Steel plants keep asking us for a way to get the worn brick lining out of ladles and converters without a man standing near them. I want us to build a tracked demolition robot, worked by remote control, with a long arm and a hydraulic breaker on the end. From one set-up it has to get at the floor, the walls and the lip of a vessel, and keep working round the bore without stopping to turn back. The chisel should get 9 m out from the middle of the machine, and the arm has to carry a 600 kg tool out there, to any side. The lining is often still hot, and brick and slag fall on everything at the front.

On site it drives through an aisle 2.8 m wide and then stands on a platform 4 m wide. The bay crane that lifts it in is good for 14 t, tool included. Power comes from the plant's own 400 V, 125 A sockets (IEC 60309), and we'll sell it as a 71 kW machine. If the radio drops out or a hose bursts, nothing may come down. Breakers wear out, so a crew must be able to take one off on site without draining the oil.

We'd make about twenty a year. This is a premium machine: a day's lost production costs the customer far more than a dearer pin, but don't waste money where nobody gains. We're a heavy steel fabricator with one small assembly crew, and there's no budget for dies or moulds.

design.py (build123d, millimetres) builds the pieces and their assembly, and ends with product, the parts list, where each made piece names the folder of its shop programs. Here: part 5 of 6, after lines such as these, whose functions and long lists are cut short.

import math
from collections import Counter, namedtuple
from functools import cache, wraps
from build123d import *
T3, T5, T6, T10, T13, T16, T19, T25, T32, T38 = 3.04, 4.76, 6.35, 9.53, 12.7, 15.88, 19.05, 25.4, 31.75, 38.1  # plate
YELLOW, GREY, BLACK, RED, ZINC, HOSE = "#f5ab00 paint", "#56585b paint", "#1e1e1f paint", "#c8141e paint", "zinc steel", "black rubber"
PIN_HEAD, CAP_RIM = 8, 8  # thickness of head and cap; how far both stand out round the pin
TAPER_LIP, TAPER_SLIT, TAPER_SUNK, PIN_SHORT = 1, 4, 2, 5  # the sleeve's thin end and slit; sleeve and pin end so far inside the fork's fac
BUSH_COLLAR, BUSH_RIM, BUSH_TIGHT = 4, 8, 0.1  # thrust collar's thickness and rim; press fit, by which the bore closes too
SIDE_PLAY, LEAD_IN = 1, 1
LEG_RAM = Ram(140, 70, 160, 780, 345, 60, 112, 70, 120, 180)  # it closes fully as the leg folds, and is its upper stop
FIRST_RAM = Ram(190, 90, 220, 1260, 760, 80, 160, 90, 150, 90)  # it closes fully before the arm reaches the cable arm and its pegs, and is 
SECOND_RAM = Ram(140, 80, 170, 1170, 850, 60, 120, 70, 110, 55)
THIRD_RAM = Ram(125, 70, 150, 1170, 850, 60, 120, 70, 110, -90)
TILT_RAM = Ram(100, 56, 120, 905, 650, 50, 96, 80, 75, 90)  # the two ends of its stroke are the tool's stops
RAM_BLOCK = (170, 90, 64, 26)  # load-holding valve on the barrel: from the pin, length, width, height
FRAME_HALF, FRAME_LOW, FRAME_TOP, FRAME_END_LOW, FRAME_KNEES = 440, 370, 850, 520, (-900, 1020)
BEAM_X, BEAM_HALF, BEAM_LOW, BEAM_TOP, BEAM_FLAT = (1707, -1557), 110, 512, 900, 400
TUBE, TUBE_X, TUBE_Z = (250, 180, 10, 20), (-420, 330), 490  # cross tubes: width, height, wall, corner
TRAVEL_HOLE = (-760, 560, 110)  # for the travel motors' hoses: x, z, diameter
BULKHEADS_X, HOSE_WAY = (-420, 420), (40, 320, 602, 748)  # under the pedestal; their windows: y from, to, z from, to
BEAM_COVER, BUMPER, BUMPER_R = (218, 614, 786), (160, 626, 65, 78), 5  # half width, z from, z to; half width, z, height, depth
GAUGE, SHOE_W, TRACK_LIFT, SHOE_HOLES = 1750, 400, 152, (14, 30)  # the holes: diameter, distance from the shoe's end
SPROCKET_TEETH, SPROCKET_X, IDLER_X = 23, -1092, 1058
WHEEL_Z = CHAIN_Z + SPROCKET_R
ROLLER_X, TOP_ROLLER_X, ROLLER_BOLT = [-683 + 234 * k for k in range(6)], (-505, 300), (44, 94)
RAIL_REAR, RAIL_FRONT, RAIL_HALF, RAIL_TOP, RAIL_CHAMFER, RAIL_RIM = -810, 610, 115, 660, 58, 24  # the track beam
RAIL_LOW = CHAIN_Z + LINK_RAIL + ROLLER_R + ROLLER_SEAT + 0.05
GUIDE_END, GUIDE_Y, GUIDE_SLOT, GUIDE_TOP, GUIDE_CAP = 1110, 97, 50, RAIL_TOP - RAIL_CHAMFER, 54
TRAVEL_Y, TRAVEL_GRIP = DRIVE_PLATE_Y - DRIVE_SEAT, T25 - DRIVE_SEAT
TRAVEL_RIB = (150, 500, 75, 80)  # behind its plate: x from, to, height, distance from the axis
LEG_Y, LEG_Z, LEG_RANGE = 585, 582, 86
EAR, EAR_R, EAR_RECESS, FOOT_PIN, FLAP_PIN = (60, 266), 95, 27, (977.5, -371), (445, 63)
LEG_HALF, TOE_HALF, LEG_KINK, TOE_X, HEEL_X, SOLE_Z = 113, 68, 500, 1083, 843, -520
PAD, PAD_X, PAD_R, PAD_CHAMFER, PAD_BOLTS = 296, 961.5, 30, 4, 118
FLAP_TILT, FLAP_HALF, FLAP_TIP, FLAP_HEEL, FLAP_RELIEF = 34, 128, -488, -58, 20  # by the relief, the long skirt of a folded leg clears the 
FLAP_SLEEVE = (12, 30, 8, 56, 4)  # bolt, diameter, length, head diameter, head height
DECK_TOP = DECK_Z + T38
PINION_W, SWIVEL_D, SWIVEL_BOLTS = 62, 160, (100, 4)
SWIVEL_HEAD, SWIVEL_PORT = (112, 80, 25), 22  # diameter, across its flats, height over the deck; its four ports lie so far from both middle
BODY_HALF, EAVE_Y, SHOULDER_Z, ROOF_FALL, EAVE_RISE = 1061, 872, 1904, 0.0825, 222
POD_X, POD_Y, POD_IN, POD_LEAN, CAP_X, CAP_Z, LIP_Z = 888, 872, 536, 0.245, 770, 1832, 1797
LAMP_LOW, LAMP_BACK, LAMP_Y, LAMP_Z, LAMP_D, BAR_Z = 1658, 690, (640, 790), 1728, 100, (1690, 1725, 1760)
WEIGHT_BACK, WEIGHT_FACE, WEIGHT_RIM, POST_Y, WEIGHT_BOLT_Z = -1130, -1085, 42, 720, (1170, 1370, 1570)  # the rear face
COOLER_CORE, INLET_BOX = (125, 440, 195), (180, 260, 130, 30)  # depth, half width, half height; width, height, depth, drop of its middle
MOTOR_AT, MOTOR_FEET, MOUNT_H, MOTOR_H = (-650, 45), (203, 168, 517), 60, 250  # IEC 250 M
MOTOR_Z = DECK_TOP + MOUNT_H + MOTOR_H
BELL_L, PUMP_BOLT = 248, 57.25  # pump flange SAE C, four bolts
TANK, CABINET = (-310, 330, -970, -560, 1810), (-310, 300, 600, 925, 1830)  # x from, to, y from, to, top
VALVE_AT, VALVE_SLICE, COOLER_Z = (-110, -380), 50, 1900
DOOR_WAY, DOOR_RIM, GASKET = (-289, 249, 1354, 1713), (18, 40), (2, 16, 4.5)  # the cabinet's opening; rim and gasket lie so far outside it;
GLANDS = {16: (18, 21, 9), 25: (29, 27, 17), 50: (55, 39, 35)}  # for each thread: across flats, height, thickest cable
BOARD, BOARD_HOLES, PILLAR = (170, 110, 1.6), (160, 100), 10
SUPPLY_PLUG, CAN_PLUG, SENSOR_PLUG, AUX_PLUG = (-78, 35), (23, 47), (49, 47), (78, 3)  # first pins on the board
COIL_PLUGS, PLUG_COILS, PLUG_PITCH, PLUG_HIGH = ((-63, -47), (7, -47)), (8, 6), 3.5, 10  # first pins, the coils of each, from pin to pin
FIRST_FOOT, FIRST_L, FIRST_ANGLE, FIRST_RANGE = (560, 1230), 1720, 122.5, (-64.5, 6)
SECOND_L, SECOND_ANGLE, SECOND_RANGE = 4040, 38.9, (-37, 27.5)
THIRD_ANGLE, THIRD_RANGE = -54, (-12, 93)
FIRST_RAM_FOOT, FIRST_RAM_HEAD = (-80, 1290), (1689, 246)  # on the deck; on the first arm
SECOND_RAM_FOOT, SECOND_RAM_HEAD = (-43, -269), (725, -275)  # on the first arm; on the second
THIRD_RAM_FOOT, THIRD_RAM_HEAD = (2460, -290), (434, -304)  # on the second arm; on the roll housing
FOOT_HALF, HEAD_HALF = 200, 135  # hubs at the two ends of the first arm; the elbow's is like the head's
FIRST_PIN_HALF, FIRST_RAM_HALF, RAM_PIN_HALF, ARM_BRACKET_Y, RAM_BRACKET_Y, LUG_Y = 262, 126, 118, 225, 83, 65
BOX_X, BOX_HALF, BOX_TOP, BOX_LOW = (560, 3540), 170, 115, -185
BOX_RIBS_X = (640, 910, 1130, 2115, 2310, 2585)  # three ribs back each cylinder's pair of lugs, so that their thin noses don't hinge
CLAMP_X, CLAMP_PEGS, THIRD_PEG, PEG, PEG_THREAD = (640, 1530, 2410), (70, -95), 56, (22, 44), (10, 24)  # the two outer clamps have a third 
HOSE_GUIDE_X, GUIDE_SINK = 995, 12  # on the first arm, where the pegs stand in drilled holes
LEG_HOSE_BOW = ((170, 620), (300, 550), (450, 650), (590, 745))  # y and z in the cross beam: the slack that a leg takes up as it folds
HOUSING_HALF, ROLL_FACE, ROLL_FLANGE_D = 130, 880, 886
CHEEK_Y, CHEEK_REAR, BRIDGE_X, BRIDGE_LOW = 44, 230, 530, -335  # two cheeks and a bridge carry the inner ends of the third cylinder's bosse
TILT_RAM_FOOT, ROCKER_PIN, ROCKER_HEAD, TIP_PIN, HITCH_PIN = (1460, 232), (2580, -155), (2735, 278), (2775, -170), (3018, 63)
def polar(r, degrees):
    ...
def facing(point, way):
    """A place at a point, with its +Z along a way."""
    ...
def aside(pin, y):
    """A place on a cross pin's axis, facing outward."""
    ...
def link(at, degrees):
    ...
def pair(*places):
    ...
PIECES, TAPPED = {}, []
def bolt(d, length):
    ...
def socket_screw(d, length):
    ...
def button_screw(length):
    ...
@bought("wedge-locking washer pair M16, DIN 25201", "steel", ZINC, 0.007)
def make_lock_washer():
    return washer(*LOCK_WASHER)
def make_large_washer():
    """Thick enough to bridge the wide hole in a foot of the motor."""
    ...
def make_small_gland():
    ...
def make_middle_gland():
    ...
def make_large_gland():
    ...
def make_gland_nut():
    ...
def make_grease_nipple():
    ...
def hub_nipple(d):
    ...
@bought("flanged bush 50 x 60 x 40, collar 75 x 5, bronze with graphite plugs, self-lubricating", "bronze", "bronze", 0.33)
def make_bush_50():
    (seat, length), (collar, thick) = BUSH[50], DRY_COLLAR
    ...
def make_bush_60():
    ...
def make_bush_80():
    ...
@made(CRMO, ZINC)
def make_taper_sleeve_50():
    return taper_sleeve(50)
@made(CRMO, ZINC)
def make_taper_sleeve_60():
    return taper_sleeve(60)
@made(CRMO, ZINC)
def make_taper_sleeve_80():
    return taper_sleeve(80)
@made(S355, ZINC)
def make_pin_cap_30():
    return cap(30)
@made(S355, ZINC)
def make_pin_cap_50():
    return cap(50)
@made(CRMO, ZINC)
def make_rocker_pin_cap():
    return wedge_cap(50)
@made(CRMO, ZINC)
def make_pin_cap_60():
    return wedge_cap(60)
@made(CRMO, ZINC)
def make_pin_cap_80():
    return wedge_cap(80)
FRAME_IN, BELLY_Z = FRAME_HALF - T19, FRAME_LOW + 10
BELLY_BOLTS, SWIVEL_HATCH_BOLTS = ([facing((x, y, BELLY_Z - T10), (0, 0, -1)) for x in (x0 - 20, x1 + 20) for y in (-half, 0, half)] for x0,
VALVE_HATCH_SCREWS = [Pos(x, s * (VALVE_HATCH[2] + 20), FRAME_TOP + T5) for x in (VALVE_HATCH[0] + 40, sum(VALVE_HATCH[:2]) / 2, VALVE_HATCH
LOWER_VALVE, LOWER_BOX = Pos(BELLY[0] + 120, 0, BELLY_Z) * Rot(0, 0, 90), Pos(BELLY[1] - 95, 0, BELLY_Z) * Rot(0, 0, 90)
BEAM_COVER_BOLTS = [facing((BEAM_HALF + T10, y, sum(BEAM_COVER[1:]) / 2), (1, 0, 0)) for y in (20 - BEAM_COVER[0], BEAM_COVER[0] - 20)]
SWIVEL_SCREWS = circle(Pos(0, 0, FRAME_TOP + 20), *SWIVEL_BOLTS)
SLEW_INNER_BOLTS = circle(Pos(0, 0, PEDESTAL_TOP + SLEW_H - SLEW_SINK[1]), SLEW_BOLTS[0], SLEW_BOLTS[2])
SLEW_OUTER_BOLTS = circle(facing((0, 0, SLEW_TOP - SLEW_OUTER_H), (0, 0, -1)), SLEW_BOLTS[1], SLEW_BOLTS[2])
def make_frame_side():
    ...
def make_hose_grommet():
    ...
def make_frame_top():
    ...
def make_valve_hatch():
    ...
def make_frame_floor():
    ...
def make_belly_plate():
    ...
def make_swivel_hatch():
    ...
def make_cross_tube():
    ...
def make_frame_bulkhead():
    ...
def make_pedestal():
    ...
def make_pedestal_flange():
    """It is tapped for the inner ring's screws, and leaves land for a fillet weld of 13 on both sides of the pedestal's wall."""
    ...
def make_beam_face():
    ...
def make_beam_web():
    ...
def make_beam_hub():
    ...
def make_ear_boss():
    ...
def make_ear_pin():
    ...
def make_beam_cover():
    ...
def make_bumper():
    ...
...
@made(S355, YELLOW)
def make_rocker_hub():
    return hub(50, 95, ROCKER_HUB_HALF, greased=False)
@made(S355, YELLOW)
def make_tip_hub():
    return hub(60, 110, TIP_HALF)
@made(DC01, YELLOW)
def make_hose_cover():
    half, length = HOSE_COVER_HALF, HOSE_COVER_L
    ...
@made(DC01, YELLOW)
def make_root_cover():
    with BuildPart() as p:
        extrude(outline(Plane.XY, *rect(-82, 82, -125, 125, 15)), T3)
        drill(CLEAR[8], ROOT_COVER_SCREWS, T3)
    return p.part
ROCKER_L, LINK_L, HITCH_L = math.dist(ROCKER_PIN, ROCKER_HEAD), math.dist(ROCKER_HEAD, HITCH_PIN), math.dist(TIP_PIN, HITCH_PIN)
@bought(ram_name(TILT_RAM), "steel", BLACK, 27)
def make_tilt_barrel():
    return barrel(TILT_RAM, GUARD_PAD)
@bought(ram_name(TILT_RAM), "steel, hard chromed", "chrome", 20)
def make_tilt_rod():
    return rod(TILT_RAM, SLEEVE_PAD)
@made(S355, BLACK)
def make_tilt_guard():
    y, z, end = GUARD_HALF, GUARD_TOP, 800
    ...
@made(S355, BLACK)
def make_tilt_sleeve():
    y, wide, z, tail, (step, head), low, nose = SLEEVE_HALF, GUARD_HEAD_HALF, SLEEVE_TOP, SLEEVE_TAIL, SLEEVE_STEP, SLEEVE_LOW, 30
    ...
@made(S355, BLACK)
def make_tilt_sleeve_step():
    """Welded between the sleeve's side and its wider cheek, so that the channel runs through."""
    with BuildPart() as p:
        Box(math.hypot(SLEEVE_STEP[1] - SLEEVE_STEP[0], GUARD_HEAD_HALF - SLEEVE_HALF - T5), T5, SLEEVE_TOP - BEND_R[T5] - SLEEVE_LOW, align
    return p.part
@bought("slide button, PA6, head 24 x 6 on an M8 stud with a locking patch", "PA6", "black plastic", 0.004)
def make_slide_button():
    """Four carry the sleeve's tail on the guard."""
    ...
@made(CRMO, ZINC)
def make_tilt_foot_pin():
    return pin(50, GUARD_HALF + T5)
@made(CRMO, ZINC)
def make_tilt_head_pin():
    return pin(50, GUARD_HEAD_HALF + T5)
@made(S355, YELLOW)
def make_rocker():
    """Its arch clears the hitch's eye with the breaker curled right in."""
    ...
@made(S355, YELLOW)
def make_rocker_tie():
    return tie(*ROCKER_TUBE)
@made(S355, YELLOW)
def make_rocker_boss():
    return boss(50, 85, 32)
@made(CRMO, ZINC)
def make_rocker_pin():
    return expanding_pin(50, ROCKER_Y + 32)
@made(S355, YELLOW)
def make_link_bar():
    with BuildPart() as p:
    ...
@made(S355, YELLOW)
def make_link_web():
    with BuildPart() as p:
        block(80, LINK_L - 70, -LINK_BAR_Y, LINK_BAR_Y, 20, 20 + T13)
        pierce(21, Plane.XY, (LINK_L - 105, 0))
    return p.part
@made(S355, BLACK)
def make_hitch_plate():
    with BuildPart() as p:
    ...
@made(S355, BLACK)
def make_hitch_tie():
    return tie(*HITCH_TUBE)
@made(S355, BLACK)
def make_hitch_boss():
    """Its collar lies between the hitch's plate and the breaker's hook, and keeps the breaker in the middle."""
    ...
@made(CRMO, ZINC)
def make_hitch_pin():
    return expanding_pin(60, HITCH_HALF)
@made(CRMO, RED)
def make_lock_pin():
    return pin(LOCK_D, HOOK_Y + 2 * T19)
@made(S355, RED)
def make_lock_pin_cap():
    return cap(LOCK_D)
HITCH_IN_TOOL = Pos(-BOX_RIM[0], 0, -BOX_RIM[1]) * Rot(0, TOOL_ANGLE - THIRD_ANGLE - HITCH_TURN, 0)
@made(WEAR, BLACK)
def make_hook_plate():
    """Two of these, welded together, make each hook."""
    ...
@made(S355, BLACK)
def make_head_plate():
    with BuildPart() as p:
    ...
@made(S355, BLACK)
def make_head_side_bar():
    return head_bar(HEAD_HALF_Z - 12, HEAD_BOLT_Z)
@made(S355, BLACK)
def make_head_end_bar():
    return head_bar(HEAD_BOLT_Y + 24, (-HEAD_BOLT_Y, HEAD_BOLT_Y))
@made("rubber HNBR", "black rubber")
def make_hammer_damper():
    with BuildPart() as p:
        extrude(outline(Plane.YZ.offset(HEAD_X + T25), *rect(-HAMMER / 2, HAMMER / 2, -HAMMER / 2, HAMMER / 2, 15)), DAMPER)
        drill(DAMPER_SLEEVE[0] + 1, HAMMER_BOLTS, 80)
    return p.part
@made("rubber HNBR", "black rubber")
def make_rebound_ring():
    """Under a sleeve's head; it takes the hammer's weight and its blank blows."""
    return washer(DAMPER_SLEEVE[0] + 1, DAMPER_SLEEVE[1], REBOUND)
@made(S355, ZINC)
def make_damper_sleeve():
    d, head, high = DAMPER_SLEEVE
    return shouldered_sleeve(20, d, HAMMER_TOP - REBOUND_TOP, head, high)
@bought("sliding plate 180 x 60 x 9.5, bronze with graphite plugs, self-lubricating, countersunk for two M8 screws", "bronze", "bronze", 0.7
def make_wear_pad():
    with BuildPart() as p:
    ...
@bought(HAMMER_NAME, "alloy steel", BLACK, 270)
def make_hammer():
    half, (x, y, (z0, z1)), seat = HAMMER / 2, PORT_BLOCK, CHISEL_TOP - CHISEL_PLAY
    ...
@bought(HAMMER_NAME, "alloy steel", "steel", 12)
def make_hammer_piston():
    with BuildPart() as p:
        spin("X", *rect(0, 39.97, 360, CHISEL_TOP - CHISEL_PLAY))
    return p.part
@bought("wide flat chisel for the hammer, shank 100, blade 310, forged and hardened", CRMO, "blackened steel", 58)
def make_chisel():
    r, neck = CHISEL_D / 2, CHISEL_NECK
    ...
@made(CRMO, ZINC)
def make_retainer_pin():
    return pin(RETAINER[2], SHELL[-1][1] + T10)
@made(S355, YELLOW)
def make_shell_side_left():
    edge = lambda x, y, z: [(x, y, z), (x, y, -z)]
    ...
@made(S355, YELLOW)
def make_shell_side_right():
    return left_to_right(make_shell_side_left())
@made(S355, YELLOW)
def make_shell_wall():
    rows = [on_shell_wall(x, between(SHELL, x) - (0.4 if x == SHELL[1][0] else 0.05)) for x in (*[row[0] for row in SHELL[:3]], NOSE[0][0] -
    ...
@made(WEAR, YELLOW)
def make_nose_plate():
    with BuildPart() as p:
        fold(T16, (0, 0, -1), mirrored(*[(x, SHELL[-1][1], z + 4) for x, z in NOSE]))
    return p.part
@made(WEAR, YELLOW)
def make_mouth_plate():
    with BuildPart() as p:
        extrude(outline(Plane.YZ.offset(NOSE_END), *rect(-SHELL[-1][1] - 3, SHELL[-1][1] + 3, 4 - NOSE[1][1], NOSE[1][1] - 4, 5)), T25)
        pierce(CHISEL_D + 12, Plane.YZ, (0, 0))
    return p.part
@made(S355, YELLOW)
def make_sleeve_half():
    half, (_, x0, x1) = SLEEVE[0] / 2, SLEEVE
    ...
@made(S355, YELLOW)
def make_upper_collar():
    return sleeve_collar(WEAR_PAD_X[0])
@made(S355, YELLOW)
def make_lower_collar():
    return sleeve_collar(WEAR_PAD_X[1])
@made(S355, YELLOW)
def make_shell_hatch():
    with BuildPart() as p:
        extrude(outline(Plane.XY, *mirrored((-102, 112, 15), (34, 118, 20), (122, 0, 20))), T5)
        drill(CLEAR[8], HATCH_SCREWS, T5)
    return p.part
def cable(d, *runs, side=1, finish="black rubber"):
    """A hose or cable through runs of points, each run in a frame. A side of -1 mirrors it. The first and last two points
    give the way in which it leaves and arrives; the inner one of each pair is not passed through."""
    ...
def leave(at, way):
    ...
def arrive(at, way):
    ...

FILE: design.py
def lower_hoses(side, k):
    """From the lower valve block to the legs and the travel motor of one side."""
    x, s, top = LOWER_VALVE.position.X, 2 * k - 1, BELLY_Z + 150
    hoses = []
    for barrel, end, beam, y in zip(LEG_RAMS.barrels[side < 0::2], (1, -1), BEAM_X, (25, 75)):
        along = [(x + 200 * end, y + 12 * s, 690 + 12 * s)] + [(0, 120 + 24 * k, 700), (beam + 400, 30 + 24 * k, 730)] * (end < 0)
        hoses.append(cable(18, (BASE, *leave((x - 30 * s * end, y, top), UP), *along, (beam - end * BEAM_HALF, 30 + 24 * k, 735), *[(beam - 14 * s * end, *at) for at in LEG_HOSE_BOW]),
                           ([barrel], *arrive((RAM_BLOCK[0] + 9, 14 * s * end, -LEG_RAM.tube / 2 - 13), AHEAD)), side=side, finish=HOSE))
    return hoses + [cable(26, (BASE, *leave((x + 30 * s, 125, top), UP), (400, 230 + 30 * k, 700), (-620, 250 + 30 * k, 620), (TRAVEL_HOLE[0] + 16 * s, FRAME_HALF - 10, TRAVEL_HOLE[1]),
                                *arrive((SPROCKET_X + 70, GAUGE / 2 + TRAVEL_Y - 175, WHEEL_Z - 25 * s), BACK)), side=side, finish=HOSE)]


def supply_hoses():
    """Tank, pump, valves, cooler and filter in one ring, with a branch through the swivel; thin hoses carry the load signal and the leak oil."""
    (x, y), top, lower = VALVE_AT, DECK_TOP + 120, LOWER_VALVE.position.X
    pump_end, cooler = (MOTOR_AT[0], MOTOR_AT[1] - BELL_L - 320, MOTOR_Z), COOLER_FACE + COOLER_CORE[0]
    on_pump = lambda along, up: (pump_end[0], pump_end[1] + along, MOTOR_Z + up)
    pump_leak, swivel_leak = (tuple((port * Pos(0, 0, LEAK_UNION)).position) for port in LEAK_PORTS)
    on_swivel = lambda u, v: (u * SWIVEL_PORT, v * SWIVEL_PORT, DECK_TOP + SWIVEL_HEAD[2])
    return [
        cable(60, (DECK, *leave(tuple((SUCTION * Pos(0, 0, SUCTION_END)).position), BACK), (-640, -810, 1270), *arrive(pump_end, LEFT)), finish=HOSE),
        cable(38, (DECK, *leave((pump_end[0] + 125, pump_end[1] + 70, MOTOR_Z), AHEAD), *arrive((x - 203, y - 30, top), DOWN)), finish=HOSE),
        cable(38, (DECK, *leave((x + 203, y - 30, top), UP), (30, -470, 1620), (-250, -480, 1780), *arrive((cooler, -410, COOLER_Z - 160), BACK)), finish=HOSE),
        cable(38, (DECK, *leave((cooler, -410, COOLER_Z + 160), AHEAD), *arrive(tuple(FILTER.position + (-68, 0, 45)), AHEAD)), finish=HOSE),
        *[cable(24, (DECK, *leave((x + 203, y + 12 + 15 * s, top), UP), (195 + 12 * s, -320, 1335), (260 + 14 * s, -100, 1220), (110 + 10 * s, 18 * s - 10, 1235), *arrive(on_swivel(1, s), DOWN)), finish=HOSE) for s in (1, -1)],
        *[cable(26, (BASE, *leave((SWIVEL_D / 2 - 4, 25, 660), AHEAD), (420, 160, 680), *arrive((lower, 180, BELLY_Z + 120), DOWN)), side=s, finish=HOSE) for s in (1, -1)],
        cable(12, (DECK, *leave((x - 203, y + 30, top), UP), (-400, -380, 1560), (-560, -420, 1660), *arrive(on_pump(95, 150), DOWN)), finish=HOSE),
        cable(10, (DECK, *leave((x + 203, y + 50, top), UP), (170, -290, 1290), (235, -100, 1205), (135, -42, 1180), (20, -42, 1180), *arrive(on_swivel(-1, -1), DOWN)), finish=HOSE),
        cable(10, (BASE, *leave((SWIVEL_D / 2 - 4, -25, 720), AHEAD), (420, -110, 715), *arrive((lower - 40, -185, BELLY_Z + 120), DOWN)), finish=HOSE),
        cable(20, (DECK, *leave(on_pump(176, 105), UP), (-620, -420, 1700), (-530, -630, 1630), *arrive(pump_leak, AHEAD)), finish=HOSE),
        cable(12, (DECK, *leave(on_swivel(-1, 1), UP), (-110, 15, 1190), (-320, -40, 1230), (-365, -250, 1400), (-450, -590, 1505), *arrive(swivel_leak, AHEAD)), finish=HOSE),
        *[cable(12, (BASE, *leave((4 - SWIVEL_D / 2, 25, 660), BACK), (-420, 190, 655), (-690, 290, 620), (TRAVEL_HOLE[0], FRAME_HALF - 10, TRAVEL_HOLE[1] + 26),
                     *arrive((SPROCKET_X + 70, GAUGE / 2 + TRAVEL_Y - 175, WHEEL_Z), BACK)), side=s, finish=HOSE) for s in (1, -1)],
    ]


def terminal(device, end, across=0, out=45):
    """On the top (1) or bottom (-1) of a device in the cabinet."""
    x, y, z = device.place.position
    return x + across, y + out, z + end * device.h / 2


def front(device, across=0, up=0):
    x, y, z = device.place.position
    return x + across, y + device.d, z + up


def wire(d, a, a_way, *rest, finish="grey plastic"):
    *through, b, b_way = rest
    return cable(d, (DECK, *leave(a, a_way), *through, *arrive(b, b_way)), finish=finish)


def jumper(d, a, b, **look):
    """A bow from the front of one device to the front of another."""
    return wire(d, a, LEFT, ((a[0] + b[0]) / 2, min(max(a[1], b[1]) + 0.4 * math.dist(a[::2], b[::2]), CABINET[3] - 50), (a[2] + b[2]) / 2), b, RIGHT, **look)


def out_through(place, high=21):
    """From inside a gland, which grips the cable, to outside it."""
    return [tuple((place * Pos(0, 0, z)).position) for z in (-14, high + 4)]


def power_cables():
    """From the inlet to the motor, core by core inside the inlet's box and the cabinet, and the earth wires."""
    (mains, mains_out), (motor, motor_out), (inlet, inlet_out) = (out_through(place, GLANDS[50][1]) for place in (*LARGE_GLANDS, INLET_INSIDE * INLET_GLAND))
    core = lambda end, k: (end[0], *(Vector(end[1:]) + polar(8, 45 + 90 * k)))[:3]
    rubber, earth, poles = dict(finish="black rubber"), dict(finish="green plastic"), list(enumerate((-22, 0, 22)))
    stud = lambda place: tuple((place * Pos(0, 0, STUD_H)).position)
    return [
        *[wire(11, tuple(INLET.position + (50, *polar(21, 45 + 90 * k))), AHEAD, tuple(Vector(inlet) + polar(8, 135 + 90 * k)), DOWN, **earth if k == 3 else rubber) for k in range(4)],
        wire(32, inlet, DOWN, inlet_out, (-995, 420, 1160), (-940, 560, 1115), (-860, 665, 1112), (-720, 708, 1118), (-520, 730, 1165), mains_out, mains, AHEAD, **rubber),
        *[wire(11, core(mains, k), AHEAD, (u - 70, 700, 1270 - u), terminal(MAIN_SWITCH, -1, u - 15), UP, **rubber) for k, u in poles],
        *[wire(11, terminal(MAIN_SWITCH, 1, u, 20 + 18 * k), UP, (u - 50, PANEL_Y + 20 + 18 * k, 1745), terminal(CONTACTOR, 1, u, 20 + 18 * k), DOWN, **rubber) for k, u in poles],
        *[wire(11, terminal(CONTACTOR, -1, u, 60), DOWN, (u - 160, 695 + 10 * k, 1435 - 6 * k), terminal(STARTER, -1, u, 100 + 20 * k), UP, **rubber) for k, u in poles],
        *[wire(11, terminal(STARTER, 1, u + 20, 140), UP, core(motor, 2 - k), BACK, **rubber) for k, u in poles],
        wire(30, motor, BACK, motor_out, (-560, 700, 1730), (MOTOR_AT[0], MOTOR_AT[1] + 370, MOTOR_Z + 280), RIGHT, **rubber),
        wire(11, core(mains, 3), AHEAD, (-190, 680, 1240), terminal(EARTH_BAR, -1, 0, 10), UP, **earth),
        wire(11, front(EARTH_BAR, 0, 5), LEFT, (-135, 800, 1450), (-135, 820, 1690), core(motor, 3), BACK, **earth),
        wire(8, front(EARTH_BAR, 0, -20), LEFT, (-185, 710, 1345), *out_through(REAR_GLANDS[4]), (-440, 770, 1270), stud(DECK_STUD), DOWN, **earth),
        wire(6, front(EARTH_BAR, 0, -8), LEFT, (-90, 790, 1330), stud(DOOR_STUD), LEFT, **earth),
        jumper(4, front(EARTH_BAR, 0, 20), front(SUPPLY, -30, -30), **earth),
    ]


def control_cables():
    plug = lambda at, board=UPPER_BOARD: tuple((board * Pos(*at, PILLAR + PLUG_HIGH)).position)
    coils = [(x + 2 * PLUG_PITCH * k, y) for (x, y), count in zip(COIL_PLUGS, PLUG_COILS) for k in range(count)]
    aux = lambda pin: (AUX_PLUG[0], AUX_PLUG[1] - PLUG_PITCH * pin)  # four lamps, the starter's run input, the relay's enable
    fans, antenna, _ = map(out_through, REAR_GLANDS[2:])
    button, horn, *left_lamps = map(out_through, FRONT_GLANDS)
    valves, swivel, *right_lamps, tank = (out_through(place, GLANDS[25][1]) for place in BACK_GLANDS)
    down_to = lambda at, way: (plug(at), LEFT, tuple((Vector(plug(at)) + Vector(way[0])) / 2 + (0, 0.46 * math.dist(plug(at)[::2], way[0][::2]), 0)), *way)
    lamp = lambda y, s: (LAMP_BACK + T3, s * y, LAMP_Z + 30)
    to_valves, from_swivel = ([tuple((LOWER_BOX * Pos(at)).position) for at in out_through(place, GLANDS[25][1])] for place in BOX_GLANDS)
    below = lambda d, *points: cable(d, (BASE, *points), finish="grey plastic")
    lower = lambda at, way: arrive(plug(at, LOWER_BOARD), way)
    return [
        jumper(9, front(MAIN_SWITCH, -30, -40), front(BREAKERS, 36, -14)), jumper(9, front(BREAKERS, 22, -14), front(SUPPLY, -10, -30)),
        jumper(8, front(SUPPLY, 25, -30), front(BREAKERS, 8, -14)), jumper(8, front(BREAKERS, -8, -14), front(STOP_RELAY, -12, -20)),
        jumper(6, front(BREAKERS, -22, -14), front(RECEIVER, -20, -25)), jumper(6, front(RECEIVER, 0, -25), front(STOP_RELAY, 12, 22)),
        jumper(6, front(STOP_RELAY, -12, 22), front(CONTACTOR, 20, -30)), wire(6, front(STOP_RELAY, -12, 10), LEFT, (25, PANEL_Y + 160, 1452), (75, PANEL_Y + 150, 1490), plug(SUPPLY_PLUG), RIGHT), jumper(6, front(RECEIVER, 25, -25), plug(CAN_PLUG)),
        wire(7, front(BREAKERS, -22, 10), LEFT, (-150, 790, 1400), (20, 790, 1365), (72, 720, 1375), plug(SUPPLY_PLUG), RIGHT),
        wire(5, plug(aux(8)), LEFT, (190, 790, 1470), (-40, 885, 1490), (-150, 908, 1530), front(STARTER, 20, -30), RIGHT),
        wire(4, plug(aux(10)), LEFT, (200, 750, 1450), (100, 775, 1440), front(STOP_RELAY, 12, 11), RIGHT),
        wire(7, tuple((STOP_BUTTON * Pos(0, 0, -47)).position), RIGHT, (325, 985, 1600), (415, 940, 1560), *button[::-1], (120, 820, 1480), front(STOP_RELAY, 12, 0), RIGHT),
        wire(9, front(BREAKERS, -36, -14), LEFT, (-200, 850, 1400), (-110, 860, 1620), (-170, 765, 1790), *fans, (-540, 600, 1830), (-690, 270, 1895), (COOLER_FACE + COOLER_CORE[0] + 95, 190, COOLER_Z), BACK),
        wire(6, front(RECEIVER, 25, 10), LEFT, *horn, (372, 650, 1685), tuple(HORN.position + (0, 27, -HORN_D / 2)), UP),
        wire(5, terminal(RECEIVER, 1, 0, 25), UP, (100, 660, 1785), *antenna, (-480, 520, 1900), (-730, 40, 2110), (-840, -55, 2135), tuple((ANTENNA * Pos(0, 0, -12)).position), UP),
        *[wire(d, *down_to(at, way[:1]), tuple((Vector(way[0]) + Vector(way[1])) / 2), RIGHT) for d, at, way in ((7, coils[10], valves), (4, SENSOR_PLUG, valves), (5, CAN_PLUG, swivel))],  # cores that branch off inside a gland
        wire(12, *down_to(coils[3], valves), (-10, 505, 1260), (-200, 490, 1200), (-320, 250, 1185), (-328, -110, 1185), (VALVE_AT[0] - 150, VALVE_AT[1] + 112, DECK_TOP + 70), RIGHT),
        wire(10, *down_to(SUPPLY_PLUG, swivel), (235, 420, 1250), (190, 170, 1270), (70, 60, 1275), (0, 0, DECK_TOP + SWIVEL_HEAD[2]), DOWN),
        wire(6, *down_to(SENSOR_PLUG, tank), (120, 490, 1420), (-200, 480, 1850), (-620, 0, 1950), (-250, -500, 1930), tuple(LEVEL_SENSOR.position + (0, 0, 45)), DOWN),
        *[wire(7, plug(aux(4 + 2 * k)), LEFT, (238, way[0][1] - 5, 1535), *way, (520, y, 1720), lamp(y, 1), AHEAD) for k, (y, way) in enumerate(zip(LAMP_Y, left_lamps))],
        *[wire(7, *down_to(aux(2 * k), way), (20, 485, 1290), (-260, 470, 1230), (-345, 250, 1200), (-365, -130, 1190), (-390, -400, 1130), (-200, -502, 1135), (300, -502, 1160), (470, -505, 1400), (520, -610, 1680), lamp(y, -1), AHEAD)
          for k, (y, way) in enumerate(zip(LAMP_Y, right_lamps))],
        below(10, *leave((SWIVEL_D / 2, 0, 740), AHEAD), (420, -65, 735), (760, -215, 600), (820, -215, 455), from_swivel[1], *arrive(from_swivel[0], LEFT)),
        below(4, *leave(from_swivel[0], LEFT), *lower(SUPPLY_PLUG, (0, 1, -2))), below(4, *leave(from_swivel[0], LEFT), *lower(CAN_PLUG, (0, 2, -1))),
        below(12, *leave(to_valves[0], LEFT), to_valves[1], (745, 275, 440), *arrive((LOWER_VALVE.position.X + 30, 205, BELLY_Z + 70), RIGHT)),
        *[below(7, *leave(to_valves[0], RIGHT), *lower(coils[k], (1, -1, -1))) for k in (3, 10)],
    ]


# ==== Ways of putting together: each copy is noted with its body, and with its step in a stage of the assembly

Frame = namedtuple("Frame", "tag body stage place")  # the tag tells like frames apart
Copy = namedtuple("Copy", "name frame shape welded")
COPIES, STEPS, PINS, NUMBER = [], [], [], Counter()
AHEAD, BACK, LEFT, RIGHT, UP, DOWN, OUT = (1, 0, 0), (-1, 0, 0), (0, 1, 0), (0, -1, 0), (0, 0, 1), (0, 0, -1), "out"
OVER = Rot(180, 0, 0)


def sub(frames, place=Pos(), body=None, stage=None, tag=""):
    return [Frame(f.tag + tag, f.tag + tag + body if body else f.body, stage or f.stage, f.place * place) for f in frames]


def point(frame, at=(0, 0, 0)):
    return (frame.place * Pos(at if len(at) == 3 else (at[0], 0, at[1]))).position


def direction(frame, way):
    return (point(frame, way) - point(frame)).normalized()


def numbers(vector):
    return [round(c, 6) + 0.0 for c in vector]


def line_up(feet, foot, heads, head, body, stage):
    """Frames at a pin of one link, with their X toward a pin of another."""
    spans = [point(b, head) - point(a, foot) for a, b in zip(feet, heads)]
    return [Frame(a.tag, a.tag + body, stage, Plane(point(a, foot), span, span.cross(direction(a, LEFT))).location) for a, span in zip(feet, spans)]


Cylinders = namedtuple("Cylinders", "ram feet heads barrels rods out")


def cylinders(ram, feet, foot, heads, head, name, stage):
    barrels = line_up(feet, foot, heads, head, name + " barrel", stage)
    out = (point(heads[0], head) - point(feet[0], foot)).length - ram.closed
    return Cylinders(ram, feet, heads, barrels, sub(barrels, Pos(out, 0, 0), name + " rod"), out)


def beside(y, x=0):
    return pair(Pos(x, y, 0))


def within(place, places):
    return [place * p for p in places]

def on(frames, piece, *places, way=None, travel=None, then=None, singly=False, welded=False):
    """Copies of a piece. Each comes from a way in its frame, from OUT beside the frame, or else from its own +Z;
    then is a move of its own before that one. Those that come the same way share a step, unless they go in singly."""
    shapes, sold_as = [], PIECES[piece.label].get("bought")
    for frame in frames:
        for place in places or [Pos()]:
            NUMBER[piece.label] += 1
            name, own = f"{piece.label}-{NUMBER[piece.label]}", sub([frame], place)[0]
            shapes.append(own.place * piece)
            COPIES.append(Copy(name, frame, shapes[-1], welded))
            side = (0, (place * Pos(piece.bounding_box(optimal=False).center())).position.Y, 0) if way == OUT else way
            coming = direction(frame, side) if way else direction(own, UP)
            last = next((s for f, s in STEPS[::-1] if (f.tag, f.stage) == (frame.tag, frame.stage)), None)
            label = last and last["put"][-1].rpartition("-")[0]
            one_unit = last and sold_as and label != piece.label and PIECES[label].get("bought") == sold_as
            if one_unit or label == piece.label and not (welded or singly) and len(shapes) > 1 and last.get("from") == numbers(coming):
                last["put"].append(name)
            else:
                size = piece.bounding_box(optimal=False).size
                deep = sum(abs(coming.dot(direction(own, axis))) * s for axis, s in zip((AHEAD, LEFT, UP), size))
                far = travel or math.ceil(deep) + 1
                STEPS.append((frame, {"put": [name], **({"path": [numbers(coming * far), numbers(point(own, then) - point(own))]} if then else {"from": numbers(coming), "travel": far})}))
    return shapes


def weld(frames, piece, *places, **how):
    return on(frames, piece, *places, welded=True, **how)


def pinned(frames, piece, *pins, kind=None, **how):
    """Cross pins, put in from the machine's left or rear. The seats of their caps are noted by the pin's diameter or its kind:
    one on a headed pin, two on an expanding one."""
    box = piece.bounding_box()
    headed = box.max.Z > 0
    width = PIN_SHORT * (not headed) - box.min.Z
    places = [sub([f], aside(at, math.copysign(width / 2, direction(f, LEFT).dot(Vector(1, 1, 0)))))[0] for f in frames for at in pins or [(0, 0)]]
    seats = [Pos(0, 0, -width) * OVER] if headed else [Pos(0, 0, -TAPER_SUNK), Pos(0, 0, TAPER_SUNK - width) * OVER]
    PINS.extend((sub([f], seat)[0], kind or round(box.size.X) - 2 * CAP_RIM * headed, headed) for f in places for seat in seats)
    return on(places, piece, travel=math.ceil(width) + 53, singly=True, **how)


def pin_ends(*sizes):
    return [seat for seat, d, headed in PINS if d in sizes and headed]


def cone_ends(*sizes):
    return [seat for seat, d, headed in PINS if d in sizes and not headed]


def bushed(at, half):
    """Places of the two bushes of a hub."""
    return pair(aside(at, half))


def hub_place(at, along, nipple):
    return Plane(at, Vector(nipple).cross(Vector(along)), along).location


def out_of_the_door(gland_place):
    """The way of a gland's nut through the middle of the cabinet's opening."""
    _, y, z = gland_place.position
    return 1.6 * (sum(DOOR_WAY[2:]) / 2 - z), 1.6 * (y - CABINET[3]), 0


def inward(at, y):
    return pair(aside(at, y) * OVER)


# ==== Frames: the machine faces -y

BASE = [Frame("", "frame", "lower frame", Rot(0, 0, -90))]
BEAMS = sub(BASE, Pos(BEAM_X[0]), stage="beam", tag="front ") + sub(BASE, Pos(BEAM_X[1]) * Rot(0, 0, 180), stage="beam", tag="rear ")
TRACKS = sub(BASE, Pos(0, GAUGE / 2), stage="track beam", tag="left ") + sub(BASE, Pos(0, -GAUGE / 2), stage="track beam", tag="right ")
TRAVEL = sub(TRACKS[:1], SPROCKET) + sub(TRACKS[1:], SPROCKET * OVER)
OUTWARD = list(zip(TRACKS, (Pos(), Rot(0, 0, 180))))
TUBE_ENDS = [sub([f], Pos(x) * turn * Pos(0, -RAIL_HALF - T19 / 2))[0] for f, turn in OUTWARD for x in TUBE_X]
RAIL_RIMS = [sub([f], Pos(RAIL_REAR + T19 / 2) * turn)[0] for f, turn in OUTWARD]
SPROCKETS, IDLERS = sub(TRAVEL, body="sprocket", stage="running gear"), sub(TRACKS, Pos(IDLER_X, 0, WHEEL_Z), "idler", "running gear")
AXLES = [sub([f], place, stage="rollers", tag=f"{k + 1} ")[0] for f in TRACKS for k, place in enumerate(ROLLERS)]
BELLY_PLATE, BASE_FITTINGS = sub(BASE, stage="belly plate"), sub(BASE, stage="base fittings")

HINGES = [sub(BASE, Pos(x, side * LEG_Y, LEG_Z) * Rot(0, 0, side * 90), stage="leg pins", tag=end + hand)[0] for x, end in zip(BEAM_X, ("front ", "rear ")) for side, hand in ((1, "left "), (-1, "right "))]
LEGS = sub(HINGES, body="leg", stage="leg")
FLAPS = sub(LEGS, link(FLAP_PIN, -FLAP_TILT), "flap", "flaps")
LEG_RAMS = cylinders(LEG_RAM, HINGES, EAR, LEGS, FOOT_PIN, "leg", "leg cylinder")
SOLE = Pos(PAD_X, 0, SOLE_Z - T19)

DECK = sub(BASE, body="deck", stage="deck")
SLEWING_RING, SLEW_SHAFTS = sub(DECK, stage="slewing ring"), sub(DECK, SLEW_DRIVE, "slew pinion", "slew drive")
POWER, FITTINGS, HOODS = sub(DECK, MOTOR, stage="power unit"), sub(DECK, stage="deck fittings"), sub(DECK, stage="hoods")
ROTOR = sub(POWER, body="motor rotor")
TANKS, CABINETS, DOOR, WEIGHT, STOP_PANEL, ROOF = (sub(DECK, stage=name) for name in ("tank", "cabinet", "cabinet door", "rear weight", "stop panel", "roof"))
LAMP_BOXES = [sub(DECK, stage="lamp box", tag=hand)[0] for hand in ("left ", "right ")]
SIDE_DOORS = [sub(DECK, Pos(0, side * (BODY_HALF + T3 / 2)), stage="side doors", tag=hand)[0] for side, hand in ((1, "left "), (-1, "right "))]
CABLE_GUIDE = sub(ROOF, ROOF_POST * Pos(0, 0, POST_HIGH + POST_NECK), "cable arm", "cable arm")
POST_TOP = sub(ROOF, ROOF_POST * Pos(0, 0, POST_HIGH + POST_NECK + 0.5), stage="cable arm cap")

FIRST = sub(DECK, link(FIRST_FOOT, FIRST_ANGLE), "first arm", "first arm")
SECOND = sub(FIRST, link((FIRST_L, 0), SECOND_ANGLE - FIRST_ANGLE), "second arm", "second arm")
HOUSING = sub(SECOND, link((SECOND_L, 0), THIRD_ANGLE - SECOND_ANGLE), "third arm", "roll housing")
FOREARM = sub(HOUSING, body="forearm", stage="forearm")
ROLL_SHAFTS = sub(HOUSING, ROLL_MOTOR, "roll pinion")
SHIELD, GUARD = sub(SECOND, stage="hose shield"), sub(HOUSING, stage="motor guard")
ROCKER = line_up(FOREARM, ROCKER_PIN, FOREARM, ROCKER_HEAD, "rocker", "rocker")
LINK = line_up(FOREARM, ROCKER_HEAD, FOREARM, HITCH_PIN, "link", "link")
HITCH = line_up(FOREARM, TIP_PIN, FOREARM, HITCH_PIN, "tool", "hitch")
HEAD = sub(HITCH, HITCH_IN_TOOL.inverse(), stage="breaker head")
BOX, BREAKER = sub(HEAD, stage="breaker box"), sub(HEAD, stage="breaker")
FIRST_RAMS = cylinders(FIRST_RAM, DECK, FIRST_RAM_FOOT, FIRST, FIRST_RAM_HEAD, "first", "first cylinder")
SECOND_RAMS = cylinders(SECOND_RAM, FIRST, SECOND_RAM_FOOT, SECOND, SECOND_RAM_HEAD, "second", "second cylinder")
THIRD_RAMS = cylinders(THIRD_RAM, SECOND, THIRD_RAM_FOOT, HOUSING, THIRD_RAM_HEAD, "third", "third cylinder")
TILT_RAMS = cylinders(TILT_RAM, FOREARM, TILT_RAM_FOOT, ROCKER, (ROCKER_L, 0), "tilt", "tilt cylinder")
TILT_SLEEVE = sub(TILT_RAMS.rods, Pos(TILT_RAM.closed), stage="tilt sleeve")

HOSE_GUIDES = pair(aside((HOSE_GUIDE_X, 0), GUIDE_Y_OUT))
HOSE_CLAMPS = [[aside((x, sum(CLAMP_PEGS) / 2), side * (BOX_HALF + PEG[1])) * Rot(0, 0, 90 - 90 * side) for side in (1, -1)] for x in CLAMP_X]
CLAMPS = [sub(frames, place)[0] for frames, places in ((FIRST, HOSE_GUIDES), (SECOND, HOSE_CLAMPS[0])) for place in places]
LONG_CLAMPS = [sub(SECOND, place)[0] for places in HOSE_CLAMPS[1:] for place in places]
BEAM_HUBS = [sub([f], hub_place((0, side * LEG_Y, LEG_Z), AHEAD, DOWN))[0] for f in BEAMS for side in (1, -1)]
ELBOW_HUB = sub(HOUSING, hub_place((0, 0, 0), LEFT, (-1, 0, 1)))
TIP_HUBS = sub(FOREARM, link(TIP_PIN, 0) * hub_place((0, 0, 0), LEFT, (1, 0, -2))) + sub(LINK, hub_place((LINK_L, 0, 0), LEFT, UP))
PIN_KINDS, CABINET_DEEP = (30, 50, "lock"), CABINET[3] - CABINET[2] + 20
BOARDS = sub(BELLY_PLATE, LOWER_BOARD) + sub(CABINETS, UPPER_BOARD)

if __name__ == "__main__":
    assembly = Compound(children=[
        *weld(BASE, make_frame_floor()),  # Frame floor
        *weld(BASE, make_frame_side(), *beside(FRAME_HALF - T19 / 2), way=OUT),  # Frame side
        *weld(BASE, make_cross_tube(), *[Pos(x, 0, TUBE_Z) for x in TUBE_X], way=LEFT),  # Cross tube
        *weld(BASE, make_frame_bulkhead(), *[Pos(x) for x in BULKHEADS_X]),  # Frame bulkhead
        *weld(BASE, make_frame_top()),  # Frame top
        *weld(BASE, make_pedestal(), Pos(0, 0, FRAME_TOP)),  # Pedestal
        *weld(BASE, make_pedestal_flange()),  # Pedestal flange
        *weld(BEAMS, make_beam_web(), Pos(0, 0, BEAM_LOW), Pos(0, 0, BEAM_TOP - T13)),  # Beam web
        *weld(BEAMS, make_beam_face(), Pos(T19 / 2 - BEAM_HALF), way=BACK),  # Beam face
        *weld(BEAMS, make_beam_face(), Pos(BEAM_HALF - T19 / 2), way=AHEAD),  # Beam face
        *weld(BEAM_HUBS, make_beam_hub()),  # Beam hub
        *weld(BEAMS, make_ear_boss(), *pair(*[facing((s * BEAM_HALF, LEG_Y + EAR[0], LEG_Z + EAR[1]), (s, 0, 0)) for s in (1, -1)])),  # Ear boss
        *weld(TRACKS, make_track_beam_sole()),  # Track beam sole
        *weld(TRACKS, make_thrust_plate()),  # Thrust plate
        *weld(TRACKS, make_track_beam_diaphragm(), *[Pos(x + s * (TUBE[0] - TUBE[2]) / 2) for x in TUBE_X for s in (1, -1)]),  # Track beam diaphragm
        *weld(TRACKS, make_track_beam_left(), way=LEFT),  # Track beam left
        *weld(TRACKS, make_track_beam_right(), way=RIGHT),  # Track beam right
        *weld(TUBE_ENDS, make_tube_doubler(), way=RIGHT),  # Tube doubler
        *weld(RAIL_RIMS, make_track_beam_rim(), way=LEFT),  # Track beam rim
        *weld(TRAVEL, make_travel_drive_plate(), way=BACK),  # Travel drive plate
        *weld(TRAVEL, make_drive_plate_rib(), *[Pos(0, 0, s * TRAVEL_RIB[3]) for s in (1, -1)], way=RIGHT),  # Drive plate rib
        *weld(TRACKS, make_track_beam_roof()),  # Track beam roof
        *weld(TRACKS, make_top_roller_seat(), *[Pos(x, 0, RAIL_TOP) for x in TOP_ROLLER_X]),  # Top roller seat
        *weld(TRACKS, make_track_beam_end(), way=AHEAD),  # Track beam end
        *weld(TRACKS, make_idler_guide_tie(), Pos(0, 0, RAIL_LOW), Pos(0, 0, GUIDE_TOP - T19), way=AHEAD),  # Idler guide tie
        *weld(TRACKS, make_idler_guide(), *beside(GUIDE_Y + T13 / 2), way=OUT),  # Idler guide
        *weld(TRACKS, make_idler_guide_cap(), *GUIDE_CAPS, way=AHEAD),  # Idler guide cap
        *weld(TRACKS, make_idler_guide_rib(), *beside(GUIDE_Y + T13 + T38 / 2), way=OUT),  # Idler guide rib
        *weld(sub(BEAMS, stage="beam cover"), make_beam_cover(), way=AHEAD),  # Beam cover
        *weld(sub(BEAMS, stage="beam cover"), make_bumper(), Pos(BEAM_HALF + T10, 0, BUMPER[1]), way=AHEAD),  # Bumper
        *on(sub(BEAMS, stage="beam bolts"), bolt(12, 25), *BEAM_COVER_BOLTS),  # Bolt M12x25
        *on(sub(HINGES, stage="base fittings"), make_bush_60(), *bushed((0, 0), LEG_HALF - SIDE_PLAY - BUSH_COLLAR)),  # Bush 60
        *on(sub(BEAM_HUBS, stage="base fittings"), make_grease_nipple(), hub_nipple(110)),  # Grease nipple

        *on(BASE_FITTINGS, make_hose_grommet(), *pair(aside(TRAVEL_HOLE, FRAME_HALF - T19 / 2))),  # Hose grommet
        *on(BASE_FITTINGS, make_swivel_housing()),  # Swivel housing
        *on(sub(DECK, stage="base fittings"), make_swivel_spool()),  # Swivel spool
        *on(BASE_FITTINGS, bolt(12, 40), *SWIVEL_SCREWS),  # Bolt M12x40
        *on(BELLY_PLATE, make_belly_plate()),  # Belly plate
        *on(BELLY_PLATE, make_lower_valve_block(), LOWER_VALVE),  # Lower valve block
        *on(BELLY_PLATE, bolt(8, 25), *within(LOWER_VALVE, valve_screws(6))),  # Bolt M8x25
        *on(BELLY_PLATE, make_board_box(), LOWER_BOX),  # Board box
        *on(BELLY_PLATE, socket_screw(6, 16), *within(LOWER_BOX, BOX_FEET)),  # Socket screw M6x16
        *on(BELLY_PLATE, make_middle_gland(), *within(LOWER_BOX, BOX_GLANDS)),  # Middle gland
        *on(sub(BASE, stage="hatches"), make_swivel_hatch(), way=DOWN),  # Swivel hatch
        *on(sub(BASE, stage="hatches"), bolt(12, 25), *BELLY_BOLTS, *SWIVEL_HATCH_BOLTS),  # Bolt M12x25
        *on(sub(BASE, stage="hatches"), make_valve_hatch()),  # Valve hatch
        *on(sub(BASE, stage="hatches"), button_screw(16), *VALVE_HATCH_SCREWS),  # Button screw M8x16

        *on(sub(TRAVEL, stage="running gear"), make_travel_motor(), way=LEFT, travel=320),  # Travel motor
        *on(SPROCKETS, make_travel_hub()),  # Travel hub
        *on(sub(TRAVEL, stage="running gear"), bolt(16, 45), *TRAVEL_SCREWS, singly=True),  # Bolt M16x45
        *on(SPROCKETS, make_sprocket(), way=LEFT, travel=200),  # Sprocket
        *on(SPROCKETS, bolt(16, 60), *SPROCKET_SCREWS),  # Bolt M16x60
        *on(sub(TRACKS, Pos(IDLER_X, 0, WHEEL_Z), stage="running gear"), make_idler_yoke(), way=AHEAD),  # Idler yoke
        *on(IDLERS, make_idler_wheel()),  # Idler wheel
        *on(sub(TRACKS, stage="running gear"), bolt(12, 40), *THRUST_BOLTS, travel=72, then=(0, 220, 0), singly=True),  # Bolt M12x40
        *on(sub(TRACKS, stage="running gear"), make_tensioner_cover(), Pos(), Pos(0, -2 * RAIL_HALF - T5), way=OUT),  # Tensioner cover
        *on(sub(TRACKS, stage="running gear"), button_screw(16), *pair(*GREASE_SCREWS)),  # Button screw M8x16
        *on(AXLES, make_roller_axle()),  # Roller axle
        *on(sub(AXLES, body="roller"), make_roller_shell()),  # Roller shell
        *on(AXLES, bolt(12, 40), *ROLLER_SCREWS),  # Bolt M12x40
        *on(sub(TRACKS, stage="tracks"), make_track()),  # Track

        *weld(LEGS, make_leg_belly()),  # Leg belly
        *weld(LEGS, make_leg_side_left(), way=LEFT),  # Leg side left
        *weld(LEGS, make_leg_side_right(), way=RIGHT),  # Leg side right
        *weld(LEGS, make_leg_hinge_boss(), *pair(aside((0, 0), LEG_PIN_HALF))),  # Leg hinge boss
        *weld(LEGS, make_foot_boss(), *pair(aside(FOOT_PIN, FOOT_PIN_HALF))),  # Foot boss
        *weld(LEGS, make_leg_toe(), travel=260),  # Leg toe
        *weld(LEGS, make_leg_back()),  # Leg back
        *weld(LEGS, make_leg_sole(), SOLE, way=DOWN),  # Leg sole
        *on(LEGS, make_foot_pad(), SOLE, way=DOWN),  # Foot pad
        *on(LEGS, bolt(12, 50), *within(SOLE, PAD_SCREWS)),  # Bolt M12x50
        *on(LEG_RAMS.barrels, make_leg_barrel(), way=BACK, travel=1150),  # Leg barrel
        *on(LEG_RAMS.rods, make_leg_rod()),  # Leg rod
        *pinned(sub(LEGS, stage="leg cylinder"), make_foot_pin(), FOOT_PIN),  # Foot pin
        *pinned(sub(LEGS, stage="leg pins"), make_hinge_pin()),  # Hinge pin
        *pinned(HINGES, make_ear_pin(), EAR),  # Ear pin
        *on(FLAPS[1:3], make_flap_left()),  # Flap left
        *on(FLAPS[::3], make_flap_right()),  # Flap right
        *on(sub(LEGS, stage="flaps"), make_flap_sleeve(), *pair(aside(FLAP_PIN, LEG_HALF + T13 + FLAP_SLEEVE[2]))),  # Flap sleeve
        *on(sub(LEGS, stage="flaps"), bolt(12, 25), *pair(aside(FLAP_PIN, LEG_HALF + T13 + FLAP_SLEEVE[2] + FLAP_SLEEVE[4]))),  # Bolt M12x25

        *weld(DECK, make_deck()),  # Deck
        *weld(DECK, make_slew_seat(), way=DOWN),  # Slew seat
        *weld(DECK, make_ram_bracket(), *beside(RAM_BRACKET_Y)),  # Ram bracket
        *weld(DECK, make_ram_bracket_boss(), *pair(aside(FIRST_RAM_FOOT, FIRST_RAM_HALF))),  # Ram bracket boss
        *weld(DECK, make_arm_bracket(), *beside(ARM_BRACKET_Y)),  # Arm bracket
        *weld(DECK, make_arm_bracket_boss(), *pair(aside(FIRST_FOOT, FIRST_PIN_HALF))),  # Arm bracket boss
        *weld(DECK, make_weight_post(), *beside(POST_Y)),  # Weight post
        *weld(DECK, make_inner_wall(), *beside(POD_IN + T10 / 2)),  # Inner wall
        *weld(DECK, make_bilge_left(), way=(1, 2, 0)),  # Bilge left
        *weld(DECK, make_bilge_right(), way=(1, -2, 0)),  # Bilge right
        *weld(DECK, make_skirt_left(), way=(1, 2, 0)),  # Skirt left
        *weld(DECK, make_skirt_right(), way=(1, -2, 0)),  # Skirt right
        *weld(DECK, make_pod_frame_left()),  # Pod frame left
        *weld(DECK, make_pod_frame_right()),  # Pod frame right
        *weld(DECK, make_cap_tab(), *pair(CAP_TAB, *ROOF_TABS)),  # Cap tab
        *weld(DECK, make_earth_stud(), DECK_STUD),  # Earth stud
        *on(SLEWING_RING, make_slew_outer_ring(), travel=200),  # Slew outer ring
        *on(sub(BASE, stage="slewing ring"), make_slew_inner_ring()),  # Slew inner ring
        *on(sub(BASE, stage="slewing ring"), socket_screw(20, 90), *SLEW_INNER_BOLTS),  # Socket screw M20x90
        *on(SLEWING_RING, make_grease_nipple(), *SLEW_NIPPLES),  # Grease nipple
        *on(sub(DECK, stage="slew bolts"), bolt(20, 100), *SLEW_OUTER_BOLTS, travel=103, then=(700, 0, -40), singly=True),  # Bolt M20x100
        *on(sub(DECK, stage="slew bolts"), make_key_hole_plug(), KEY_HOLE),  # Key hole plug
        *on(sub(DECK, stage="slew bolts"), make_grease_nipple(), SLEW_GEAR_NIPPLE),  # Grease nipple
        *on(sub(DECK, stage="slew bolts"), make_swivel_stay(), travel=40),  # Swivel stay
        *on(sub(DECK, stage="slew bolts"), bolt(12, 40), *SWIVEL_STAY_SCREWS),  # Bolt M12x40
        *on(FIRST_RAMS.barrels, make_first_barrel(), way=AHEAD, travel=400),  # First barrel
        *on(FIRST_RAMS.rods, make_first_rod()),  # First rod
        *pinned(sub(DECK, stage="first cylinder"), make_first_ram_pin(), FIRST_RAM_FOOT),  # First ram pin
        *on(sub(DECK, SLEW_DRIVE, stage="slew drive"), make_slew_drive()),  # Slew drive
        *on(SLEW_SHAFTS, make_slew_pinion()),  # Slew pinion
        *on(FITTINGS, bolt(16, 55), *within(SLEW_DRIVE, SLEW_DRIVE_SCREWS)),  # Bolt M16x55
        *on(FITTINGS, make_upper_valve_block(), VALVE),  # Upper valve block
        *on(FITTINGS, bolt(8, 30), *within(VALVE, valve_screws(7))),  # Bolt M8x30
        *on(sub(DECK, stage="slew bolts"), make_motor_mount(), *within(MOTOR, MOUNTS)),  # Motor mount
        *on(POWER, make_main_motor()),  # Main motor
        *on(ROTOR, make_main_motor_rotor()),  # Main motor rotor
        *on(ROTOR, make_pump_coupling(), way=RIGHT),  # Pump coupling
        *on(POWER, make_bell_housing(), way=RIGHT),  # Bell housing
        *on(POWER, bolt(16, 50), *BELL_SCREWS, travel=51, then=(60, 0, 0), singly=True),  # Bolt M16x50
        *on(POWER, make_pump(), way=RIGHT),  # Pump
        *on(ROTOR, make_pump_shaft()),  # Pump shaft
        *on(POWER, bolt(12, 40), *PUMP_SCREWS, singly=True),  # Bolt M12x40
        *on(sub(POWER, stage="motor bolts"), make_large_washer(), *[m * Pos(0, 0, 28) for m in MOUNTS], then=(75, 0, 0), singly=True),  # Large washer
        *on(sub(POWER, stage="motor bolts"), bolt(16, 50), *[m * Pos(0, 0, 34) for m in MOUNTS], travel=51, then=(75, 0, 0), singly=True),  # Bolt M16x50
        *weld(TANKS, make_tank_floor()),  # Tank floor
        *weld(TANKS, make_tank_wall()),  # Tank wall
        *weld(TANKS, make_tank_baffle()),  # Tank baffle
        *weld(TANKS, make_suction_socket(), SUCTION),  # Suction socket
        *weld(TANKS, make_tank_side()),  # Tank side
        *weld(TANKS, make_tank_lid()),  # Tank lid
        *weld(TANKS, make_filter_pad(), FILTER),  # Filter pad
        *weld(TANKS, make_port_pad(), DRAIN, SIGHT_GLASS, *LEAK_PORTS),  # Port pad
        *on(TANKS, make_drain_plug(), DRAIN),  # Drain plug
        *on(TANKS, make_leak_union(), *LEAK_PORTS),  # Leak union
        *on(TANKS, make_sight_glass(), SIGHT_GLASS),  # Sight glass
        *on(TANKS, make_return_filter(), FILTER),  # Return filter
        *on(TANKS, bolt(10, 25), *within(FILTER, FILTER_SCREWS)),  # Bolt M10x25
        *on(TANKS, make_breather(), BREATHER),  # Breather
        *on(TANKS, make_level_sensor(), LEVEL_SENSOR),  # Level sensor
        *on(TANKS, make_suction_valve(), SUCTION),  # Suction valve
        *on(TANKS, make_cleaning_cover(), CLEAN_OUT),  # Cleaning cover
        *on(TANKS, bolt(10, 16), *within(CLEAN_OUT, CLEAN_OUT_SCREWS)),  # Bolt M10x16
        *weld(CABINETS, make_cabinet_floor()),  # Cabinet floor
        *weld(CABINETS, make_cabinet_wall()),  # Cabinet wall
        *weld(CABINETS, make_mounting_plate(), way=LEFT, travel=CABINET_DEEP),  # Mounting plate
        *weld(CABINETS, make_cabinet_front(), way=LEFT, travel=20),  # Cabinet front
        *weld(CABINETS, make_cabinet_roof()),  # Cabinet roof
        *weld(CABINETS, make_door_frame(), way=LEFT),  # Door frame
        *weld(CABINETS, make_door_ledge(), way=LEFT),  # Door ledge
        *on(CABINETS, make_large_gland(), *LARGE_GLANDS),  # Large gland
        *[copy for place in LARGE_GLANDS for copy in on(CABINETS, make_gland_nut(), place * Pos(0, 0, -T5) * OVER, travel=120, then=out_of_the_door(place), singly=True)],  # Gland nut
        *on(CABINETS, make_middle_gland(), *MIDDLE_GLANDS),  # Middle gland
        *on(CABINETS, make_small_gland(), *SMALL_GLANDS),  # Small gland

        *on(CABINETS, make_soft_starter(), STARTER.place, travel=CABINET_DEEP),  # Soft starter
        *on(CABINETS, make_contactor(), CONTACTOR.place, travel=CABINET_DEEP),  # Contactor
        *on(CABINETS, make_main_switch(), MAIN_SWITCH.place, travel=CABINET_DEEP),  # Main switch
        *on(CABINETS, make_power_supply(), SUPPLY.place, travel=CABINET_DEEP),  # Power supply
        *on(CABINETS, make_radio_receiver(), RECEIVER.place, travel=CABINET_DEEP),  # Radio receiver
        *on(CABINETS, make_safety_relay(), STOP_RELAY.place, travel=CABINET_DEEP),  # Safety relay
        *on(CABINETS, make_circuit_breakers(), BREAKERS.place, travel=CABINET_DEEP),  # Circuit breakers
        *on(CABINETS, make_earth_bar(), EARTH_BAR.place, travel=CABINET_DEEP),  # Earth bar
        *on(CABINETS, socket_screw(6, 10), *[d.place * s for d in DEVICES for s in device_screws(d)]),  # Socket screw M6x10
        *on(BOARDS, make_board_pillar(), *PILLARS),  # Board pillar
        *on(BOARDS, make_driver_board(), Pos(0, 0, PILLAR)),  # Driver board
        *on(BOARDS, socket_screw(3, 6), *within(Pos(0, 0, PILLAR + BOARD[2]), PILLARS)),  # Socket screw M3x6
        *on(BELLY_PLATE, make_board_box_lid(), LOWER_BOX),  # Board box lid
        *on(BELLY_PLATE, socket_screw(4, 16), *within(LOWER_BOX, BOX_SCREWS)),  # Socket screw M4x16
        *weld(DOOR, make_cabinet_door()),  # Cabinet door
        *weld(DOOR, make_door_rim(), way=RIGHT),  # Door rim
        *weld(DOOR, make_earth_stud(), DOOR_STUD),  # Earth stud
        *weld(DOOR, make_door_grip(), DOOR_GRIP),  # Door grip
        *on(DOOR, make_door_gasket(), way=RIGHT),  # Door gasket
        *on(DOOR, make_middle_gland(), SHAFT_GLAND),  # Middle gland
        *on(sub(DECK, stage="door screws"), socket_screw(6, 16), *CABINET_SCREWS),  # Socket screw M6x16
        *on(sub(DECK, stage="deck bolts"), bolt(12, 25), *foot_screws(*TANK), *foot_screws(*CABINET), singly=True),  # Bolt M12x25
        *on(WEIGHT, make_rear_weight()),  # Rear weight
        *on(WEIGHT, make_oil_cooler(), way=AHEAD),  # Oil cooler
        *on(WEIGHT, bolt(12, 25), *COOLER_SCREWS),  # Bolt M12x25
        *on(WEIGHT, make_mains_inlet(), INLET),  # Mains inlet
        *on(WEIGHT, bolt(8, 25), *within(INLET, INLET_SCREWS)),  # Bolt M8x25
        *on(WEIGHT, make_inlet_box(), INLET_INSIDE),  # Inlet box
        *on(WEIGHT, bolt(8, 20), *within(INLET_INSIDE, INLET_BOX_SCREWS)),  # Bolt M8x20
        *on(WEIGHT, make_large_gland(), INLET_INSIDE * INLET_GLAND),  # Large gland
        *on(sub(DECK, stage="deck bolts"), make_horn(), HORN, travel=12, then=(120, 0, 0)),  # Horn
        *on(sub(DECK, stage="weight bolts"), bolt(20, 80), *WEIGHT_BOLTS),  # Bolt M20x80

        *weld(FIRST, make_first_arm()),  # First arm
        *weld(SECOND, make_arm_box_bottom(), BOX_CENTRE * OVER),  # Arm box bottom
        *weld(SECOND, make_box_rib(), *[Pos(x) for x in BOX_RIBS_X]),  # Box rib
        *weld(SECOND, make_root_fork()),  # Root fork
        *weld(SECOND, make_elbow_fork(), Pos(SECOND_L) * Rot(0, 0, 180)),  # Elbow fork
        *weld(SECOND, make_arm_box_top(), BOX_CENTRE),  # Arm box top
        *weld(SECOND, make_second_ram_lug(), *within(link(SECOND_RAM_HEAD, 0), beside(LUG_Y)), way=DOWN),  # Second ram lug
        *weld(SECOND, make_third_ram_lug(), *within(link(THIRD_RAM_FOOT, 0), beside(LUG_Y)), way=DOWN),  # Third ram lug
        *weld(SECOND, make_lug_boss(), *pair(aside(SECOND_RAM_HEAD, RAM_PIN_HALF), aside(THIRD_RAM_FOOT, RAM_PIN_HALF))),  # Lug boss
        *weld(FIRST, make_guide_peg(), *GUIDE_SOCKETS),  # Guide peg
        *weld(CLAMPS[len(HOSE_GUIDES):], make_clamp_peg(), *within(Pos(0, 0, -T10), CLAMP_SCREWS)),  # Clamp peg
        *on(CLAMPS, make_hose_clamp()),  # Hose clamp
        *on(CLAMPS, bolt(10, 25), *CLAMP_SCREWS),  # Bolt M10x25
        *weld(LONG_CLAMPS, make_clamp_peg(), *within(Pos(0, 0, -T10), LONG_CLAMP_SCREWS)),  # Clamp peg
        *on(LONG_CLAMPS, make_long_hose_clamp()),  # Long hose clamp
        *on(LONG_CLAMPS, bolt(10, 25), *LONG_CLAMP_SCREWS),  # Bolt M10x25
        *weld(SHIELD, make_hose_bulkhead()),  # Hose bulkhead
        *weld(SHIELD, make_bulkhead_foot(), way=AHEAD),  # Bulkhead foot
        *weld(SHIELD, make_hose_shield()),  # Hose shield
        *on(sub(SECOND, stage="shield bolts"), bolt(8, 20), *SHIELD_SCREWS, singly=True),  # Bolt M8x20
        *on(SHIELD, make_bulkhead_union(), *BULKHEAD_UNIONS),  # Bulkhead union
        *on(SHIELD, make_bulkhead_nut(), *[union * Pos(0, 0, -T13) * OVER for union in BULKHEAD_UNIONS], travel=40),  # Bulkhead nut
        *on(SHIELD, make_hose_end(), *[union * end for end in HOSE_ENDS for union in BULKHEAD_UNIONS], travel=20),  # Hose end

        *weld(HOUSING, make_housing_flange()),  # Housing flange
        *weld(HOUSING, make_housing_roof(), way=BACK),  # Housing roof
        *weld(HOUSING, make_housing_floor(), way=BACK),  # Housing floor
        *weld(HOUSING, make_housing_bridge(), way=DOWN),  # Housing bridge
        *weld(HOUSING, make_housing_cheek(), *beside(CHEEK_Y + T19 / 2), way=OUT),  # Housing cheek
        *weld(HOUSING, make_housing_side(), *beside(HOUSING_HALF - T19 / 2), way=OUT),  # Housing side
        *weld(HOUSING, make_housing_gusset(), *[Pos(0, 0, z) * turn for z in (110, -170) for turn in (Pos(), OVER)], way=BACK),  # Housing gusset
        *weld(ELBOW_HUB, make_elbow_hub()),  # Elbow hub
        *weld(HOUSING, make_third_ram_boss(), *pair(aside(THIRD_RAM_HEAD, LEG_PIN_HALF))),  # Third ram boss
        *weld(HOUSING, make_guard_peg(), *pair(GUARD_PEG)),  # Guard peg
        *on(FIRST, make_bush_80(), *bushed((0, 0), FOOT_HALF), *bushed((FIRST_L, 0), HEAD_HALF)),  # Bush 80
        *on(HOUSING, make_bush_80(), *bushed((0, 0), HEAD_HALF)),  # Bush 80
        *on(FIRST, make_grease_nipple(), *FIRST_NIPPLES),  # Grease nipple
        *on(ELBOW_HUB, make_grease_nipple(), hub_nipple(140)),  # Grease nipple
        *on(HOUSING, make_coupling_housing(), way=AHEAD),  # Coupling housing
        *on(sub(FOREARM, stage="roll housing"), make_coupling_spool()),  # Coupling spool
        *on(HOUSING, bolt(12, 40), *COUPLING_SCREWS),  # Bolt M12x40
        *on(HOUSING, make_hose_union(), *pair(*COUPLING_PORTS)),  # Hose union
        *on(HOUSING, make_roll_drive(), ROLL_MOTOR, way=BACK, travel=120),  # Roll drive
        *on(ROLL_SHAFTS, make_roll_pinion()),  # Roll pinion
        *on(HOUSING, bolt(12, 50), *within(ROLL_MOTOR, ROLL_MOTOR_SCREWS)),  # Bolt M12x50
        *on(HOUSING, make_roll_outer_ring(), way=AHEAD, travel=260),  # Roll outer ring
        *on(sub(FOREARM, stage="roll housing"), make_roll_inner_ring()),  # Roll inner ring
